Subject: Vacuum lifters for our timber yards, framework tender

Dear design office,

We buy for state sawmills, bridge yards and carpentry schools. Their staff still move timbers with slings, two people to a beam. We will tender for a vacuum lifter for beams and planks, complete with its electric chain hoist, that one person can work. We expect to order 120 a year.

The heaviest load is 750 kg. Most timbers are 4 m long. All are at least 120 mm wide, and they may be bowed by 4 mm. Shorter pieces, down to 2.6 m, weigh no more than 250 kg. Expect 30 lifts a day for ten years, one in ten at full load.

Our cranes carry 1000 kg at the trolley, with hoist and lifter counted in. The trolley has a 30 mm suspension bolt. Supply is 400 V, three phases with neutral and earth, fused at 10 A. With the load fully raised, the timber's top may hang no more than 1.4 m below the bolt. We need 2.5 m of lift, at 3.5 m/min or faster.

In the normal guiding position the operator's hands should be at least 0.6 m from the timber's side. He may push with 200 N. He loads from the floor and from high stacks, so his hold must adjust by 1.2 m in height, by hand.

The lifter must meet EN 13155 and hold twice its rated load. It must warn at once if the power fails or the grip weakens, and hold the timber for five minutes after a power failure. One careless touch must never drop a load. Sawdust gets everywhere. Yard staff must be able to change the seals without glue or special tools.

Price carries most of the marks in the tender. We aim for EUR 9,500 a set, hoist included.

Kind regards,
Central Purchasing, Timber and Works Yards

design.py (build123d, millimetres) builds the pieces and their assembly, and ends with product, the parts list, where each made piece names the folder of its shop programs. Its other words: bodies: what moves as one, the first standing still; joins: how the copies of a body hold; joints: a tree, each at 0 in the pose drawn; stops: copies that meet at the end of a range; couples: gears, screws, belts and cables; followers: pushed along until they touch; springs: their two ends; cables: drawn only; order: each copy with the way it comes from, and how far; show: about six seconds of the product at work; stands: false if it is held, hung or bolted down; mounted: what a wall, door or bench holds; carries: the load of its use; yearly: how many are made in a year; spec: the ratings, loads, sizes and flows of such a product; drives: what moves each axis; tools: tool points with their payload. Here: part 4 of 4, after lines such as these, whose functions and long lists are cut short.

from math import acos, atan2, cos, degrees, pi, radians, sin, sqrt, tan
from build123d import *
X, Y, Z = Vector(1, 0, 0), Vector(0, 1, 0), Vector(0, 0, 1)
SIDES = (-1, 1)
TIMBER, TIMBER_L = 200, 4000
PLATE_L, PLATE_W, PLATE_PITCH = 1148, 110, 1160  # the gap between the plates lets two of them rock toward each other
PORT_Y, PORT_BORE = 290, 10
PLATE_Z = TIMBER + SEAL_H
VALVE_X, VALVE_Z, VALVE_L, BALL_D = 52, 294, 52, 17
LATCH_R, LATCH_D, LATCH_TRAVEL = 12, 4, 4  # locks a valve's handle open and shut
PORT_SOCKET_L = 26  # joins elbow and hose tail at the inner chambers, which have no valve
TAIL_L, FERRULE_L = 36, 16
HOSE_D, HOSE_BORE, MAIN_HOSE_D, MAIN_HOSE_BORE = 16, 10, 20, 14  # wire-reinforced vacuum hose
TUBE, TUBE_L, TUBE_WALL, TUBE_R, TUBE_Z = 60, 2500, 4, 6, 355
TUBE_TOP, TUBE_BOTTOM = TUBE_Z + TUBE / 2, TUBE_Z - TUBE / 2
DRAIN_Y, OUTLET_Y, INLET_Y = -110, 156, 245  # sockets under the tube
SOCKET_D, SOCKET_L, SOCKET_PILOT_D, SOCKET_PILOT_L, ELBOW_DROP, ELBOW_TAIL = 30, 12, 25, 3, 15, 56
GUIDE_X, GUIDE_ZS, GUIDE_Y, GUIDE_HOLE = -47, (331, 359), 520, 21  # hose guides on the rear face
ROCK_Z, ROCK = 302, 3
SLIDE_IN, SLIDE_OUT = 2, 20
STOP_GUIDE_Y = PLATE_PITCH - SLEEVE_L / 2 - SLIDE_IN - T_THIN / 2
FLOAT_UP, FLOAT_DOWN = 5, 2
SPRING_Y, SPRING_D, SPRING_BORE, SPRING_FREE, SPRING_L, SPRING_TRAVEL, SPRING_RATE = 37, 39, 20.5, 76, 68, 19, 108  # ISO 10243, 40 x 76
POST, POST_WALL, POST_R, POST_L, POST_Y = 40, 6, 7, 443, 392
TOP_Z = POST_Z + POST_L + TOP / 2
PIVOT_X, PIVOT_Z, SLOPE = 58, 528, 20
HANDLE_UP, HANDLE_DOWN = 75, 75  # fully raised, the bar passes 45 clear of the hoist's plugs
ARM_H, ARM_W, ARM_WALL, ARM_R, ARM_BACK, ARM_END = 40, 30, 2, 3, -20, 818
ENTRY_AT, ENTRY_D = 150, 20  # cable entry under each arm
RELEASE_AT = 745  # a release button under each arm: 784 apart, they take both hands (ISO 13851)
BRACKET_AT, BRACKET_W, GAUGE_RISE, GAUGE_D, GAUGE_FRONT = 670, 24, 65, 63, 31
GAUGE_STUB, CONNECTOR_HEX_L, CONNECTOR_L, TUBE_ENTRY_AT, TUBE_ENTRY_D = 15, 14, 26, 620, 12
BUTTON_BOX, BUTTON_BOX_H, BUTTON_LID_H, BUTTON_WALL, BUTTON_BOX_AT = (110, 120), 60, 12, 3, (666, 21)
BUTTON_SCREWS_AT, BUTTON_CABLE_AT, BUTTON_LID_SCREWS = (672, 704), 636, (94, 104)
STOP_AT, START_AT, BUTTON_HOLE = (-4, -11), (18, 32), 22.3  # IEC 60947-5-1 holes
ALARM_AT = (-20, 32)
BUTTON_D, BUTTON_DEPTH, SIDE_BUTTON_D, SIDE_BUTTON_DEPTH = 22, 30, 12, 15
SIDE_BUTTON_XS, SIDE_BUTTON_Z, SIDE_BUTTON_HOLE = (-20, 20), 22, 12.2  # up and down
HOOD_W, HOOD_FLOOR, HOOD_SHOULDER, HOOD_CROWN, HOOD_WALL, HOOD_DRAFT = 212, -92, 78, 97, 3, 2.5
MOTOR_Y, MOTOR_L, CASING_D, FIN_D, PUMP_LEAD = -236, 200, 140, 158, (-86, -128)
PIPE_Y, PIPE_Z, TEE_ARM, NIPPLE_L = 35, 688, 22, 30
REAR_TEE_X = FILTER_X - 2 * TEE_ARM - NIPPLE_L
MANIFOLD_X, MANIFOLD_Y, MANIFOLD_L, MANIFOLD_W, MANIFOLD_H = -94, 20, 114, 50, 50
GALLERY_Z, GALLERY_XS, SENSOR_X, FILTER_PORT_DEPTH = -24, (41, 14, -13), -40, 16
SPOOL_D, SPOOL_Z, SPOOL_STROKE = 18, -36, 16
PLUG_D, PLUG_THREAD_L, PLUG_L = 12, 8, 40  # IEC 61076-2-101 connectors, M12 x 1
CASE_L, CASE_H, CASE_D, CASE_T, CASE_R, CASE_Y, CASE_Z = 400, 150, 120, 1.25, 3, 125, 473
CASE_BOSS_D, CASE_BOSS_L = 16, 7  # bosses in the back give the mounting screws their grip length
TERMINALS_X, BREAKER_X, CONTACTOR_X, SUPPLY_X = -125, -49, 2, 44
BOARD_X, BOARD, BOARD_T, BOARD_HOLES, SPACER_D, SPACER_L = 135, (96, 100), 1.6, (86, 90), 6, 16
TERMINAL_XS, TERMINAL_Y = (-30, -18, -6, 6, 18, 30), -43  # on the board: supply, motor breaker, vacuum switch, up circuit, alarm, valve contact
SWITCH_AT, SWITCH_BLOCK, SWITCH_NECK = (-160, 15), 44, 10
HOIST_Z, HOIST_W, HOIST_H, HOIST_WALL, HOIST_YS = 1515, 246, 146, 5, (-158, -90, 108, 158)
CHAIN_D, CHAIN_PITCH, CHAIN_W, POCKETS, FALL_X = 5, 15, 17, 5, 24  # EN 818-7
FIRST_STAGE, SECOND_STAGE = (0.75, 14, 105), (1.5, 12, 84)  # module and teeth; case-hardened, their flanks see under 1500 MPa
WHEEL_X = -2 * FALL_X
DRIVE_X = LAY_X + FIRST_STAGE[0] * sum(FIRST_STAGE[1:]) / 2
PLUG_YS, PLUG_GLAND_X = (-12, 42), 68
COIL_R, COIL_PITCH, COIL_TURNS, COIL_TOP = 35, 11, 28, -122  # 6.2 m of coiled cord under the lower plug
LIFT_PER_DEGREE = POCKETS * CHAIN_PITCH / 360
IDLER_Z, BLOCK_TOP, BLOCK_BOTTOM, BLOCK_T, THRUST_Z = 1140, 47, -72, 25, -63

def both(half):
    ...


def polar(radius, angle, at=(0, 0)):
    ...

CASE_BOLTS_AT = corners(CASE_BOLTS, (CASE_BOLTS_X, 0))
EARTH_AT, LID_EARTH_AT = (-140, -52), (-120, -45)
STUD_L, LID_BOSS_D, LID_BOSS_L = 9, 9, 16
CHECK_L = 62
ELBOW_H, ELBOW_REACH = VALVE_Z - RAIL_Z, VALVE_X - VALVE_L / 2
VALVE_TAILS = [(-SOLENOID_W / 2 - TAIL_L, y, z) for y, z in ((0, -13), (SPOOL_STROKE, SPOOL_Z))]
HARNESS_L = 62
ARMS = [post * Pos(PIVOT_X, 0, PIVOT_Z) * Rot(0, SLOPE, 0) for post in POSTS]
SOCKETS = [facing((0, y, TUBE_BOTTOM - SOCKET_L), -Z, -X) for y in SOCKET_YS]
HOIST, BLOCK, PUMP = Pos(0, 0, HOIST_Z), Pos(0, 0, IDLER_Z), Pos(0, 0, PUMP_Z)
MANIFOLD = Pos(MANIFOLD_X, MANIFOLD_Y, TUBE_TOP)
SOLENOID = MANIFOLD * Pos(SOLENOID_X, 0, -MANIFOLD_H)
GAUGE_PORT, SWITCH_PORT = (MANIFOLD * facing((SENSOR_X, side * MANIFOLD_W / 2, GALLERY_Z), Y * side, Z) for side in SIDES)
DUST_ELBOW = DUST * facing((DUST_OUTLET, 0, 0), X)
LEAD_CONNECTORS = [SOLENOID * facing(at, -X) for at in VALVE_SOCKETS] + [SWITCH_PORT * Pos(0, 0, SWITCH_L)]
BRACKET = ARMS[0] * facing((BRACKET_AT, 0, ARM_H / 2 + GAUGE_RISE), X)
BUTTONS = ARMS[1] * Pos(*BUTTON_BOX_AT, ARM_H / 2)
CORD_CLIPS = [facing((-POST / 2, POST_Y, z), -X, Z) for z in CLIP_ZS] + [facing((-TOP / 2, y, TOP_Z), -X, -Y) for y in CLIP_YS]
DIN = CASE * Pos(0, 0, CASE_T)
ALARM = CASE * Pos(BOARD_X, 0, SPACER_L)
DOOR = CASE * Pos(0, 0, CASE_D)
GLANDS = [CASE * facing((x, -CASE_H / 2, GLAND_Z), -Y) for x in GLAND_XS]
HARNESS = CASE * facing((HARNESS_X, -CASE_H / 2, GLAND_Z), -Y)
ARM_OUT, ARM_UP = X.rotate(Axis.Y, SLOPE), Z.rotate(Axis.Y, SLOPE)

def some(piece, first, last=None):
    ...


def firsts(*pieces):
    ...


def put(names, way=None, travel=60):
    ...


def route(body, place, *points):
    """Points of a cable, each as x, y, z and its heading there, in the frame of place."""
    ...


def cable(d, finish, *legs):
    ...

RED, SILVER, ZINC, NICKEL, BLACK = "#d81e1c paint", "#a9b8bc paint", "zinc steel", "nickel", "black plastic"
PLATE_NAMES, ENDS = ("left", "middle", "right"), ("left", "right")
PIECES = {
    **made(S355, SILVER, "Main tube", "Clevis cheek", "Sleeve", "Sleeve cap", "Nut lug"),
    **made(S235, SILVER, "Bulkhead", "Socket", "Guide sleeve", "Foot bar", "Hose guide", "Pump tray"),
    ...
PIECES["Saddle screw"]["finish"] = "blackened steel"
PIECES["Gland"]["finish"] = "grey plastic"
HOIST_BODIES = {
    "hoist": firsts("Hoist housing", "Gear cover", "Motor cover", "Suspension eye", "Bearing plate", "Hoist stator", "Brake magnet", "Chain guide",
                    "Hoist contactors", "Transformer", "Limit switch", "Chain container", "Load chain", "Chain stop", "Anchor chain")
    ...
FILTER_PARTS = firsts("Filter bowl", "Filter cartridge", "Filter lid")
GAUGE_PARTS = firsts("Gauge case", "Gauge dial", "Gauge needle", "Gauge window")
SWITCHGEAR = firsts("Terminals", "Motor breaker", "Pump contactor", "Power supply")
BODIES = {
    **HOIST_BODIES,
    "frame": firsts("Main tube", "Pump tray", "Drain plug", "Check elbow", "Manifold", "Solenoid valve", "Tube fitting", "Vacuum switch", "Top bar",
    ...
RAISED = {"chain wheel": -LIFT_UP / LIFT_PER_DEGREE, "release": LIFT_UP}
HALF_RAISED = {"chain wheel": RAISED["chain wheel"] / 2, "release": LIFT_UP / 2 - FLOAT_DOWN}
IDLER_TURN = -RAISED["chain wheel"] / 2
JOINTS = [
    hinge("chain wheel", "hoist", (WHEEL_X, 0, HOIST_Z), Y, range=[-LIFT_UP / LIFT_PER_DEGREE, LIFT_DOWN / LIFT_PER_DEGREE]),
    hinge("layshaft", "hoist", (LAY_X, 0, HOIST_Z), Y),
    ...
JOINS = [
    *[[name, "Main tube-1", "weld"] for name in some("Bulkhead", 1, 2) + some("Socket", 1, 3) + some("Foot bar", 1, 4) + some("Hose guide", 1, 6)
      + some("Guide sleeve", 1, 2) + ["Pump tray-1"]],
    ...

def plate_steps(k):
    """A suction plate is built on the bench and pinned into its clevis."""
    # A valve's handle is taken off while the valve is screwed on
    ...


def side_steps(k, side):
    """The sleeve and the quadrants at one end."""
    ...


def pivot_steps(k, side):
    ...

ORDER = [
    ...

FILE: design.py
    {"group": "filter", "steps": [put(FILTER_PARTS), put("Pipe nipple-1", -Y), put("Pipe tee-1", -Y), put("Test plug-1", X), put("Pipe nipple-2", -X),
                                  put("Pipe tee-2", -X), put("Relief valve-1", -Y), put("Check valve-1", Y)]},
    put("@filter", Z),
    {"group": "control box", "steps": [
        put("Control box-1"), put(some("Gland", 1, 4) + ["Harness socket-1"], -Z),
        {"put": some("Gland nut", 1, 4) + ["Panel nut-5"], "path": [[0, 0, 35], [0, 7, 0], [-90, 0, 0]]},
        put("DIN rail-1", -X, 130), put(some("M4 lock nut", 3, 5), -X, 130)]},
    put("@control box", -X), put(some("Sealing washer", 1, 4), -X, 130), put(some("Control box screw", 1, 4), -X, 130),
    put(SWITCHGEAR + ["Alarm board-1"], -X, 130), put(some("Board screw", 1, 4), -X, 130),
    {"group": "control lid", "steps": [
        put(firsts("Control lid", "Lid gasket")), put("Main switch-1", -X), put(["Panel nut-4", "M4 lock nut-6"], X), put("Switch block-1", X)]},
    put("@control lid", -X), put(some("Lid screw", 1, 4), -X),
    {"group": "portal", "steps": [put("Top bar-1"), put("End plate-1", -Y), put("End plate-2", Y), put("Yoke half-1", Z), put("Yoke half-2", Z),
                                  put(some("Post", 1, 2), -Z), put(some("Foot", 1, 2), -Z)]},
    put("@portal", Z, 400), put(some("M8 washer", 7, 14), Z), put(some("Foot bolt", 1, 8), Z),
    put(some("Post sleeve", 1, 4) + some("Cord clip", 1, 4), -X), put(some("Clip screw", 1, 4), -X),
    *side_steps(0, -1), *side_steps(1, 1), *plate_steps(0), *plate_steps(1), *plate_steps(2),
    {"group": "button lid", "steps": [put("Button lid-1"), put(firsts("Stop button", "Suction button", "Alarm lamp"), ARM_UP), put(some("Panel nut", 1, 3), -ARM_UP)]},

    {"group": "handle", "steps": [
        put("Handle bar-1"), put("Gauge arm-1", -Y, 200), put("Button arm-1", Y, 200), put("Gauge bracket-1", ARM_UP),
        put(firsts("Pivot bush", "Crush sleeve", "Grip"), -Y, 150), put(["Pivot bush-2", "Crush sleeve-2", "Grip-2"], Y, 150),
        put(some("Grommet", 1, 2) + some("Release button", 1, 2), -ARM_UP), put("Tube grommet-1", ARM_UP), put(some("Arm cap", 1, 2), ARM_OUT),
        put(GAUGE_PARTS, ARM_OUT), put("Gauge connector-1", -ARM_OUT, 30),
        put("Button box-1", ARM_UP), put(some("M4 washer", 1, 2) + ["Cord grip-1"], ARM_UP),
        put(some("Button box screw", 1, 2), ARM_UP, 110), put(some("M4 lock nut", 1, 2), -ARM_UP),
        put(some("Side button", 1, 2), Y), put(some("Side button nut", 1, 2), -Y, 20), put("@button lid", ARM_UP), put(some("Button lid screw", 1, 4), ARM_UP)]},
    put("@handle", ARM_OUT, 140), *pivot_steps(0, -1), *pivot_steps(1, 1), put("Harness connector-1", -Z, 30),
    put([name for names in HOIST_BODIES.values() for name in names], Z, 100),
    put(some("Hook spacer", 1, 2), X), put("Lifting pin-1", -Y, 150), put("M16 washer-1", Y), put("M16 lock nut-1", Y), put("Lock pin-1", X),
    put("Timber-1", -Z),
]

WORLD = Location()
HOSE, SHEATH = "clear", "grey plastic"
TAIL_X, INNER_TAIL_X = (ELBOW_REACH + length + TAIL_L for length in (VALVE_L, PORT_SOCKET_L))
LOOP_R, CROSSING_Y, CORE_GAP = 3 * HOSE_D + 2, 320, 6
CORES_AT = (BUTTON_CABLE_AT - BUTTON_BOX_AT[0], -BUTTON_BOX_AT[1], 8, Y + Z)  # where the cores leave the button cable
SIDE_TERMINALS = (BUTTON_BOX[1] / 2 - SIDE_BUTTON_DEPTH, SIDE_BUTTON_Z)


def plate_hoses(side, end):
    inward = Y * -side

    def loop(plate, y, x=INNER_TAIL_X):
        return route(f"{plate} plate", WORLD, (x, side * y, VALVE_Z, X), (x + LOOP_R, side * (y - LOOP_R), VALVE_Z, inward),
                     (x, side * (y - 2 * LOOP_R), VALVE_Z, -X), (10, side * (y - 2 * LOOP_R), VALVE_Z, -X))

    def guided(z, *ys):
        return route("frame", WORLD, *[(GUIDE_X, side * (y + lead), z, inward) for y in ys for lead in (15, -15)])

    def port(k):
        return route("frame", MANIFOLD, (GALLERY_XS[k], side * (MANIFOLD_W / 2 + TAIL_L), GALLERY_Z, inward))

    shared = (PLATE_PITCH - GUIDE_Y, GUIDE_Y)
    return [cable(HOSE_D, HOSE, loop(end, PLATE_PITCH + PORT_Y, TAIL_X)[:-1],
                  route("frame", WORLD, (-32, side * 1270, VALVE_Z + 6, inward - X * 0.6 + Z * 0.2)), guided(GUIDE_ZS[1], STOP_GUIDE_Y, *shared), port(0)),
            cable(HOSE_D, HOSE, loop(end, PLATE_PITCH - PORT_Y), route("frame", WORLD, (GUIDE_X, side * 712, 316, inward + Z * 0.35)),
                  guided(GUIDE_ZS[0], *shared), port(1)),
            cable(HOSE_D, HOSE, loop("middle", PORT_Y), route("frame", MANIFOLD, (GALLERY_XS[2] + 18, side * 180 - MANIFOLD_Y, -62, inward * 0.6 - X + Z * 0.8)), port(2))]


def into_arm(side, beside=0):
    """Over the main tube, in a slack loop past the pivot, and up into the arm; beside shifts a core that runs with the others."""
    y = side * CROSSING_Y + beside
    return (route("frame", WORLD, (-45, y, TUBE_TOP + 12, X + Z * 0.3), (10, y, 460, Z + X * 0.3))
            + route("handle", ARMS[side > 0], (15, y - side * POST_Y, -22, X), (ENTRY_AT - 45, side * -18 + beside, -48, X + Y * side * 0.6),
                    (ENTRY_AT, beside, -ARM_H / 2 + 1, X + Z), (ENTRY_AT + 45, beside, 0, X)))


def to_release(side, beside):
    """A core up an arm to a pole of its release button."""
    return into_arm(side, beside) + route("handle", ARMS[side > 0], (RELEASE_AT - 60, 1.5 * beside, -8, X), (RELEASE_AT - SIDE_BUTTON_D / 2, beside / 2, -9, X))


def behind_tube(z, *ys):
    """A core along the tube's rear face, over the hoses."""
    return route("frame", WORLD, *[(-TUBE / 2 - 3, y, z, Y * (ys[-1] - ys[0])) for y in ys])


def backward(points):
    return [[body, at, [-c for c in way]] for body, at, way in points[::-1]]


def gland(k, way=1, offset=0):
    """Through a gland of the control box, inward or outward."""
    return route("frame", GLANDS[k], *[(0, offset, z, Z * -way) for z in (25, -8)[::way]])


def lead(k):
    return route("frame", LEAD_CONNECTORS[k], (0, 0, PLUG_L, Z))


def on_board(k):
    return route("frame", ALARM, (TERMINAL_XS[k], TERMINAL_Y, BOARD_T, -Z))


def wire(place, *points, body="frame", d=3, finish="black plastic"):
    return cable(d, finish, route(body, place, *points))


LOWER_PLUG = (HOIST_W / 2 + PLUG_GLAND_X, PLUG_YS[1])
COIL = [(*polar(COIL_R, 90 * k, (LOWER_PLUG[0] - COIL_R, LOWER_PLUG[1])), COIL_TOP + COIL_PITCH * (k / 4 - COIL_TURNS), Y.rotate(Axis.Z, 90 * k) + Z * 0.05)
        for k in range(4 * COIL_TURNS)]
CORE = "blue plastic"  # the DC circuits

# Hoses and cables
# Air: chamber, ball valve (outer chambers only), hose, manifold (gauge, vacuum switch), dust filter, 3/2 valve, reservoir, check elbow, hose, the pump's check valve, pump filter, pump.
# 400 V 3+N+PE, 5.8 A, from the crane's line, which is fused at 10 A, at the hoist's upper plug:
#   hoist motor 2.4 A (11 A starting) and its brake, by the main, up and down contactors;
#   by the hoist's lower plug and the coiled cord (9 x 1) to the main switch and terminals; pump 3.4 A by motor breaker and contactor;
#   power supply by a 1 A fuse terminal; box, lid and frame each have an earth lead, and the pump has its earth in its cable.
# 24 V AC, 1 A, from the hoist's transformer: contactor coils, by way of limit switch, cord, stop button and the up and down buttons.
#   The stop button drops the main contactor, which cuts the motor and sets the brake; the vacuum stays.
#   The up circuit also passes the alarm board's relay; the load can always be lowered.
# 24 V DC, 1.25 A, from the power supply: pump contactor; suction coil 0.33 A by the suction button; vent coil 0.33 A by both release buttons in series;
#   the board's relay, which holds only with mains, and either the valve at vent or both 65 kPa of vacuum and the motor breaker closed.
# 8.4 V, 0.03 A, from the board's fused, trickle-charged battery: lamp and sounder on the button box, whenever the relay drops during suction.
#   So mains failure, a tripped pump, low vacuum and a broken lead all warn at once, and each pick-up tries lamp, sounder and battery.
# The handle's harness (button cable of 8 cores, two release cores) ends in one 12-pole connector. The terminals have 18 ways for 15 nets.
CABLES = [
    *[cable(CHAIN_D, ZINC, route("hoist", HOIST, (x, 0, -HOIST_H / 2, -Z)), route("block", BLOCK, (x, 0, BLOCK_TOP, -Z))) for x in both(FALL_X)],  # chain paid out
    *plate_hoses(-1, "left"), *plate_hoses(1, "right"),
    cable(MAIN_HOSE_D, HOSE, route("frame", DUST_ELBOW, (ELBOW_TAIL, 0, ELBOW_DROP, X)),
          route("frame", WORLD, (-262, -64, 361, -Y), (-221, -124, 317, X - Z), (-180, -64, 274, Y), (-180, -28, 286, Y + Z * 0.75)),
          route("frame", SOLENOID, (*VALVE_TAILS[0], X))),  # dust filter to valve
    cable(MAIN_HOSE_D, HOSE, route("frame", SOLENOID, (*VALVE_TAILS[1], -X)),
          route("frame", WORLD, (-182, 96, 298, Y), (-122, OUTLET_Y, 298, X)), route("frame", SOCKETS[1], (ELBOW_TAIL, 0, ELBOW_DROP, -X))),  # valve to reservoir
    cable(MAIN_HOSE_D, HOSE, route("frame", SOCKETS[2], (ELBOW_TAIL, 0, ELBOW_DROP, X)),
          route("frame", WORLD, (-122, 311, 300, Y), (-122, 376, 368, Z), (-122, 350, 590, Z - Y * 0.35), (-75, 235, 688, X * 0.45 - Y),
                (REAR_TEE_X, PIPE_Y + TEE_ARM + CHECK_L, PIPE_Z, -Y))),  # reservoir to pump
    cable(6, HOSE, route("frame", GAUGE_PORT, (0, 0, 18, Z)), route("frame", WORLD, (-134, -130, 345, -Y), (-100, -290, 366, Z * 0.7 - Y + X * 0.7)), into_arm(-1),
          route("handle", ARMS[0], (TUBE_ENTRY_AT - 26, 0, -10, X), (TUBE_ENTRY_AT, 0, ARM_H / 2 - 4, Z), (TUBE_ENTRY_AT, 0, ARM_H / 2 + GAUGE_RISE - 24, Z)),
          route("handle", BRACKET, (0, 0, -CONNECTOR_L, Z))),  # gauge tube
    cable(10, "light grey plastic", route("frame", DOOR, (SWITCH_AT[0], SWITCH_AT[1] - SWITCH_BLOCK / 2, -42, -Y)), gland(0, -1),
          route("frame", WORLD, (-193, 328, 335, Y), (-170, 405, 395, X * 0.5 + Y * 0.3 + Z), (-55, POST_Y, 560, X * 0.3 + Z)),
          *[route("frame", clip, (0, 0, 7.5, X)) for clip in CORD_CLIPS], route("frame", WORLD, (-10, 95, TOP_Z + 70, X * 0.7 - Y * 0.4 + Z)),
          route("hoist", HOIST, (LOWER_PLUG[0] - 25, LOWER_PLUG[1] - 45, COIL_TOP - COIL_PITCH * COIL_TURNS - 30, X + Y * 0.3 + Z * 0.8),
                *COIL, (*LOWER_PLUG, -70, Z), (*LOWER_PLUG, -58, Z))),
    cable(8, SHEATH, route("frame", HARNESS, (0, 0, HARNESS_L, Z)),
          route("frame", WORLD, (-160, 232, 304, X + Y * 0.5), (-112, 290, 360, X * 0.4 + Y * 0.6 + Z)), into_arm(1),
          route("handle", ARMS[1], (BUTTON_CABLE_AT - 30, 0, -10, X), (BUTTON_CABLE_AT, 0, ARM_H / 2 - 4, Z), (BUTTON_CABLE_AT, 0, ARM_H / 2 + 6, Z)),
          route("handle", BUTTONS, (STOP_AT[0] - BUTTON_D / 2, STOP_AT[1], 34, X + Z * 0.6))),  # button cable
    cable(2.5, CORE, route("frame", HARNESS, (CORE_GAP, 0, HARNESS_L, Z)), route("frame", WORLD, (-155, 208, 315, X + Z * 0.5), (-80, 212, 378, X)),
          behind_tube(380, 170, -270), route("frame", WORLD, (-58, -300, 385, Z * 0.3 - Y)), to_release(-1, CORE_GAP)),  # +24 V to the left release button
    cable(2.5, CORE, backward(to_release(-1, -CORE_GAP)), route("frame", WORLD, (-60, -312, 378, Y - Z * 0.2)), behind_tube(375, -265, 265),
          route("frame", WORLD, (-58, 296, 384, Y + Z * 0.3)), to_release(1, -CORE_GAP)),  # left release button to the right one
    cable(2.5, CORE, backward(to_release(1, CORE_GAP)), route("frame", WORLD, (-117, 297, 360, X * -0.4 - Y * 0.6 - Z), (-163, 238, 304, -X - Y * 0.5)),
          route("frame", HARNESS, (-CORE_GAP, 0, HARNESS_L, -Z))),  # right release button to the vent coil
    cable(9, "black rubber", route("frame", DIN, (CONTACTOR_X + 12, -22, 50, Z), (55, -18, 96, X), (140, -22, 88, X)), gland(3, -1),
          route("frame", WORLD, (-185, -85, 342, X * 0.4 - Y), (-140, PUMP_LEAD[1], 390, X * 0.6 + Z)),
          route("frame", PUMP, (*PUMP_LEAD, HOOD_FLOOR - 4, Z), (*PUMP_LEAD, -36, Z))),  # pump
    cable(4, SHEATH, lead(0), route("frame", WORLD, (-160, -32, 328, Z - X * 0.8)), gland(2, 1, -2.3),
          route("frame", DIN, (120, -46, 44, -X - Z * 0.6), (60, -60, 32, -X), (-70, -56, 32, -X), (TERMINALS_X + 34, -28, 32, Y))),  # vent coil
    cable(4, SHEATH, lead(1), route("frame", WORLD, (-165, 118, 328, Y * 0.7 + Z * 0.7 - X)), gland(1, 1, -2.3),
          route("frame", DIN, (-50, -53, 56, -X - Z * 0.4), (-80, -50, 42, -X - Z * 0.3), (TERMINALS_X + 26, -28, 28, Y))),  # suction coil
    cable(4, SHEATH, lead(2), route("frame", WORLD, (-160, -18, 338, Z * 0.6 - X)), gland(2, 1, 2.3), route("frame", DIN, (BOARD_X + TERMINAL_XS[5], TERMINAL_Y, 45, -Z)), on_board(5)),  # valve contact
    cable(4, SHEATH, lead(3), route("frame", WORLD, (-160, 168, 342, -X - Z * 0.4)), gland(1, 1, 2.3),
          route("frame", DIN, (5, -52, 66, X), (100, -54, 66, X), (BOARD_X + TERMINAL_XS[2], TERMINAL_Y, 42, -Z)), on_board(2)),  # vacuum switch
    wire(DIN, (SWITCH_AT[0], SWITCH_AT[1] + SWITCH_BLOCK / 2, 85, Y), (SWITCH_AT[0], 62, 56, -Z), (SWITCH_AT[0], 38, 28, -Y), (SWITCH_AT[0], 28, 28, -Y), d=6),
    wire(DIN, (TERMINALS_X, 28, 25, Y), (TERMINALS_X, 40, 25, Y), (-90, 66, 25, X), (BREAKER_X - 10, 45, 25, -Y), d=5),
    wire(DIN, (BREAKER_X + 10, 45, 42, Y), (-19, 64, 42, X), (CONTACTOR_X, 45, 42, -Y), (CONTACTOR_X, 29, 42, -Y), d=5),
    wire(DIN, (TERMINALS_X - 12, 28, 14, Y), (-105, 60, 14, X), (22, 62, 14, X), (SUPPLY_X, 45, 14, -Y)),
    wire(DIN, (SUPPLY_X - 6, -45, 14, -Y), (20, -60, 14, -X), (-80, -56, 14, -X), (TERMINALS_X + 18, -28, 14, Y), finish=CORE),
    wire(DIN, (SUPPLY_X - 8, -45, 24, -Y), (22, -55, 24, -X), (CONTACTOR_X + 6, -29, 24, Y), finish=CORE),
    cable(3, CORE, route("frame", DIN, (SUPPLY_X + 12, -34, 46, Z), (82, -38, 58, X)), on_board(0)),
    cable(3, CORE, route("frame", DIN, (BREAKER_X + 20, -34, 68, Z), (0, -32, 82, X), (90, -30, 70, X)), on_board(1)),  # breaker's auxiliary contact
    cable(3, BLACK, route("frame", DIN, (TERMINALS_X + 42, -28, 22, -Y), (-55, -64, 22, X), (100, -66, 22, X), (BOARD_X + 2, -56, 40, Y + X)), on_board(3)),  # up circuit
    cable(6, SHEATH, route("frame", HARNESS, (0, 0, -14, -Z)), route("frame", DIN, (TERMINALS_X + 20, -21, 34, -Z))),  # harness to terminals
    cable(3, CORE, route("frame", HARNESS, (6, 0, -14, -Z)), route("frame", DIN, (-65, -50, 88, X), (115, -50, 86, X)), on_board(4)),  # alarm lamp
    wire(DIN, (TERMINALS_X - 30, -28, 20, -Y), (*EARTH_AT, 8.5, -Z), finish="green plastic"),
    wire(DIN, (*EARTH_AT, 6.5, X), (CASE_BOLTS_AT[0][0] - 5, CASE_BOLTS_AT[0][1], CASE_BOSS_L - CASE_T + 2.5, X), finish="green plastic"),  # earths the frame
    wire(DIN, (*EARTH_AT, 8.5, Z), (-138, -60, 60, Z), (*LID_EARTH_AT, CASE_D - 2 * CASE_T - STUD_L, Z), finish="green plastic"),
    *[wire(BUTTONS, CORES_AT, (0.5 * x - 14, 8, 8, X * 0.3 + Y), (x, y - 5, 30, Z), body="handle", finish=CORE) for x, y in (START_AT, ALARM_AT)],
    *[wire(BUTTONS, (STOP_AT[0] + x / 5, STOP_AT[1] + 4, 30, -Z), (0.6 * x, 15, 16, Y), (x + 2.5, *SIDE_TERMINALS, Y), body="handle", d=2) for x in SIDE_BUTTON_XS],
    *[wire(BUTTONS, CORES_AT, (0.8 * x - 8, 20, 6, Y + X * 0.3), (x - 2.5, *SIDE_TERMINALS, Y), body="handle", d=2) for x in SIDE_BUTTON_XS],
    wire(HOIST, (HOIST_W / 2 + 20, PLUG_YS[0], 26, -X), (116, PLUG_YS[0], 26, -X), (98, 20, 54, Y), (98, 34, 54, Y), (60, 62, 58, -X), (-23, 62, 52, -X), body="hoist", d=6),
    wire(HOIST, (HOIST_W / 2 + 20, PLUG_YS[1], 26, -X), (118, PLUG_YS[1], 27, Z * 0.3 - X), (69, 39, 48, -X), (-23, 39, 48, -X), body="hoist", d=6),
    wire(HOIST, (-23, 76, 34, X), (DRIVE_X - 42, 76, 21, X), body="hoist", d=6),
    wire(HOIST, (-23, 48, 58, X), (74, 50, 57, X), (90, 34, 56, -Y), (90, -92, 56, -Y), (DRIVE_X + 8, -116, 36, -Z), body="hoist", d=4),
    wire(HOIST, (-23, 42, 62, X), (78, 48, 62, X), (94, 33, 61, -Y), (94, -92, 61, -Y), (72, -108, 52, -X), (24, -108, 46, -X), body="hoist", d=4),
    wire(HOIST, (WHEEL_X - 20, 66, 0, Y), (WHEEL_X - 20, 82, 20, Z), body="hoist", d=4),
]

product = {
    "name": "Vacuum plank lifter with electric chain hoist",
    "yearly": 120,
    "pieces": PIECES,
    "bodies": BODIES,
    "joins": JOINS,
    "joints": JOINTS,
    "stops": [
        *[{"joint": "handle", "at": at, "between": ["Clamp bolt-1", "Quadrant-1"]} for at in (SLOPE - HANDLE_DOWN, SLOPE + HANDLE_UP)],
        *[{"joint": f"{end} sleeve", "at": SLIDE_OUT, "between": [f"Sleeve cap-{k + 1}", f"Stop screw-{k + 1}"]} for k, end in enumerate(ENDS)],
        *[{"joint": f"{end} sleeve", "at": -SLIDE_IN, "between": [f"Sleeve-{k + 1}", f"Hose guide-{k + 1}"]} for k, end in enumerate(ENDS)],
        *[{"joint": f"{end} plate", "at": side * ROCK, "between": [f"Tongue-{2 * k + 1}", f"Sleeve-{k + 1}"]} for k, (end, side) in enumerate(zip(ENDS, SIDES))],
        *[{"joint": f"{end} plate", "at": -side * ROCK, "between": [f"Rail-{2 * k + 1}", f"Hose guide-{k + 5}"]} for k, (end, side) in enumerate(zip(ENDS, SIDES))],
        *[{"joint": joint, "at": at, "between": ["Rail-2", guide]}
          for joint in ("middle plate", "float.turn") for at, guide in zip(both(ROCK), some("Hose guide", 3, 4))],
        *[{"joint": "float.slide", "at": at, "between": ["Hanger pin-2", "Crosshead-1"]} for at in (-FLOAT_UP, FLOAT_DOWN)],
        {"joint": "crosshead", "at": 0, "between": ["Crosshead-1", "Main tube-1"]},
        {"joint": "crosshead", "at": SPRING_TRAVEL, "between": ["Spring washer-1", "Guide sleeve-1"]}],
    "springs": [{"copy": f"Hanger spring-{k}", "from": ["frame", [0, y, TUBE_TOP]], "to": ["crosshead", [0, y, TUBE_TOP + SPRING_L]]}
                for k, y in enumerate(both(SPRING_Y), 1)],
    "couples": [
        {"follows": "lift", "drive": "chain wheel", "ratio": LIFT_PER_DEGREE, "drum": "Chain wheel-1"},
        {"follows": "layshaft", "drive": "chain wheel", "ratio": -SECOND_STAGE[2] / SECOND_STAGE[1], "between": ["Layshaft-1", "Output gear-1"]},
        {"follows": "hoist motor", "drive": "layshaft", "ratio": -FIRST_STAGE[2] / FIRST_STAGE[1], "between": ["Hoist rotor-1", "Layshaft-1"]}],
    "followers": [{"joint": f"vane {k}", "between": [f"Vane-{k}", "Pump cylinder-1"], "toward": 1} for k in range(1, 5)],
    # 900 W at 2800 rpm through 52.5 : 1 at 90% gives 145 N m and 320 degrees a second: 4 m a minute at the hook.
    "drives": [
        {"joint": "chain wheel", "by": ["Hoist stator-1", "Hoist rotor-1"], "rated": 145, "peak": 190, "speed": 320, "brake": True},
        {"joint": "pump", "by": ["Pump motor-1", "Motor rotor-1"], "rated": 10, "peak": 22, "speed": 8520},
        {"joint": "spool", "by": ["Solenoid valve-1", "Valve spool-1"], "rated": 15, "peak": 30, "speed": 300}],
    # A plate holds 5.7 kN at the 65 kPa that the hoist needs to lift. The first one lets go at 16 kN in all on a straight timber, and at 15 kN
    # on one that is crowned 5 mm: 750 kg with the factor of two that EN 13155 asks. With the outer chambers shut it is 5 kN, and the rating 250 kg.
    "tools": [{"on": "Suction plate-2", "at": [0, 0, TIMBER], "payload_kg": 750}],
    "carries": [{"on": some("Suction plate", 1, 3), "newtons": 7360}],
    "cables": CABLES,
    "order": ORDER,
    "show": [
        {"move": {"pump": 720}, "seconds": 0.5, "steady": True},
        {"move": {"chain wheel": RAISED["chain wheel"], "idler": IDLER_TURN}, "seconds": 2.7},
        {"move": {"swivel": -30}, "seconds": 1},
        {"move": {"chain wheel": 0, "idler": 0}, "seconds": 2.7},
        {"move": {"spool": SPOOL_STROKE}, "seconds": 0.2},
        {"move": {**HALF_RAISED, "idler": IDLER_TURN / 2, "float.slide": FLOAT_DOWN}, "seconds": 1.4},
        {"move": {"latch 1": LATCH_TRAVEL, "latch 2": LATCH_TRAVEL}, "seconds": 0.3},
        {"move": {"left slide lever": 360, "right slide lever": 360, "valve 1": 90, "valve 2": 90, "handle": 85}, "seconds": 1.2},
        {"move": {"latch 1": 0, "latch 2": 0, "left sleeve": SLIDE_OUT, "right sleeve": SLIDE_OUT, "left plate": 2.5, "right plate": -2.5}, "seconds": 0.6}],
    "stands": False,
    "mounted": ["Suspension eye-1"],
    "spec": {
        "grams": 160000,
        "volts": 400,
        "watts": 2430,
        "flows": [{"of": "air", "bar": 0.85, "bore": 8, "in": [0, -PLATE_PITCH - PORT_Y, PLATE_Z + 8], "out": [TAIL_X - 3, -PLATE_PITCH - PORT_Y, VALVE_Z],
                   "open": {"valve 1": 0}, "shut": {"valve 1": 90}}],
        "loads": [{"on": "Handle bar-1", "newtons": 200, "way": [0, 1, 0]}]},
}
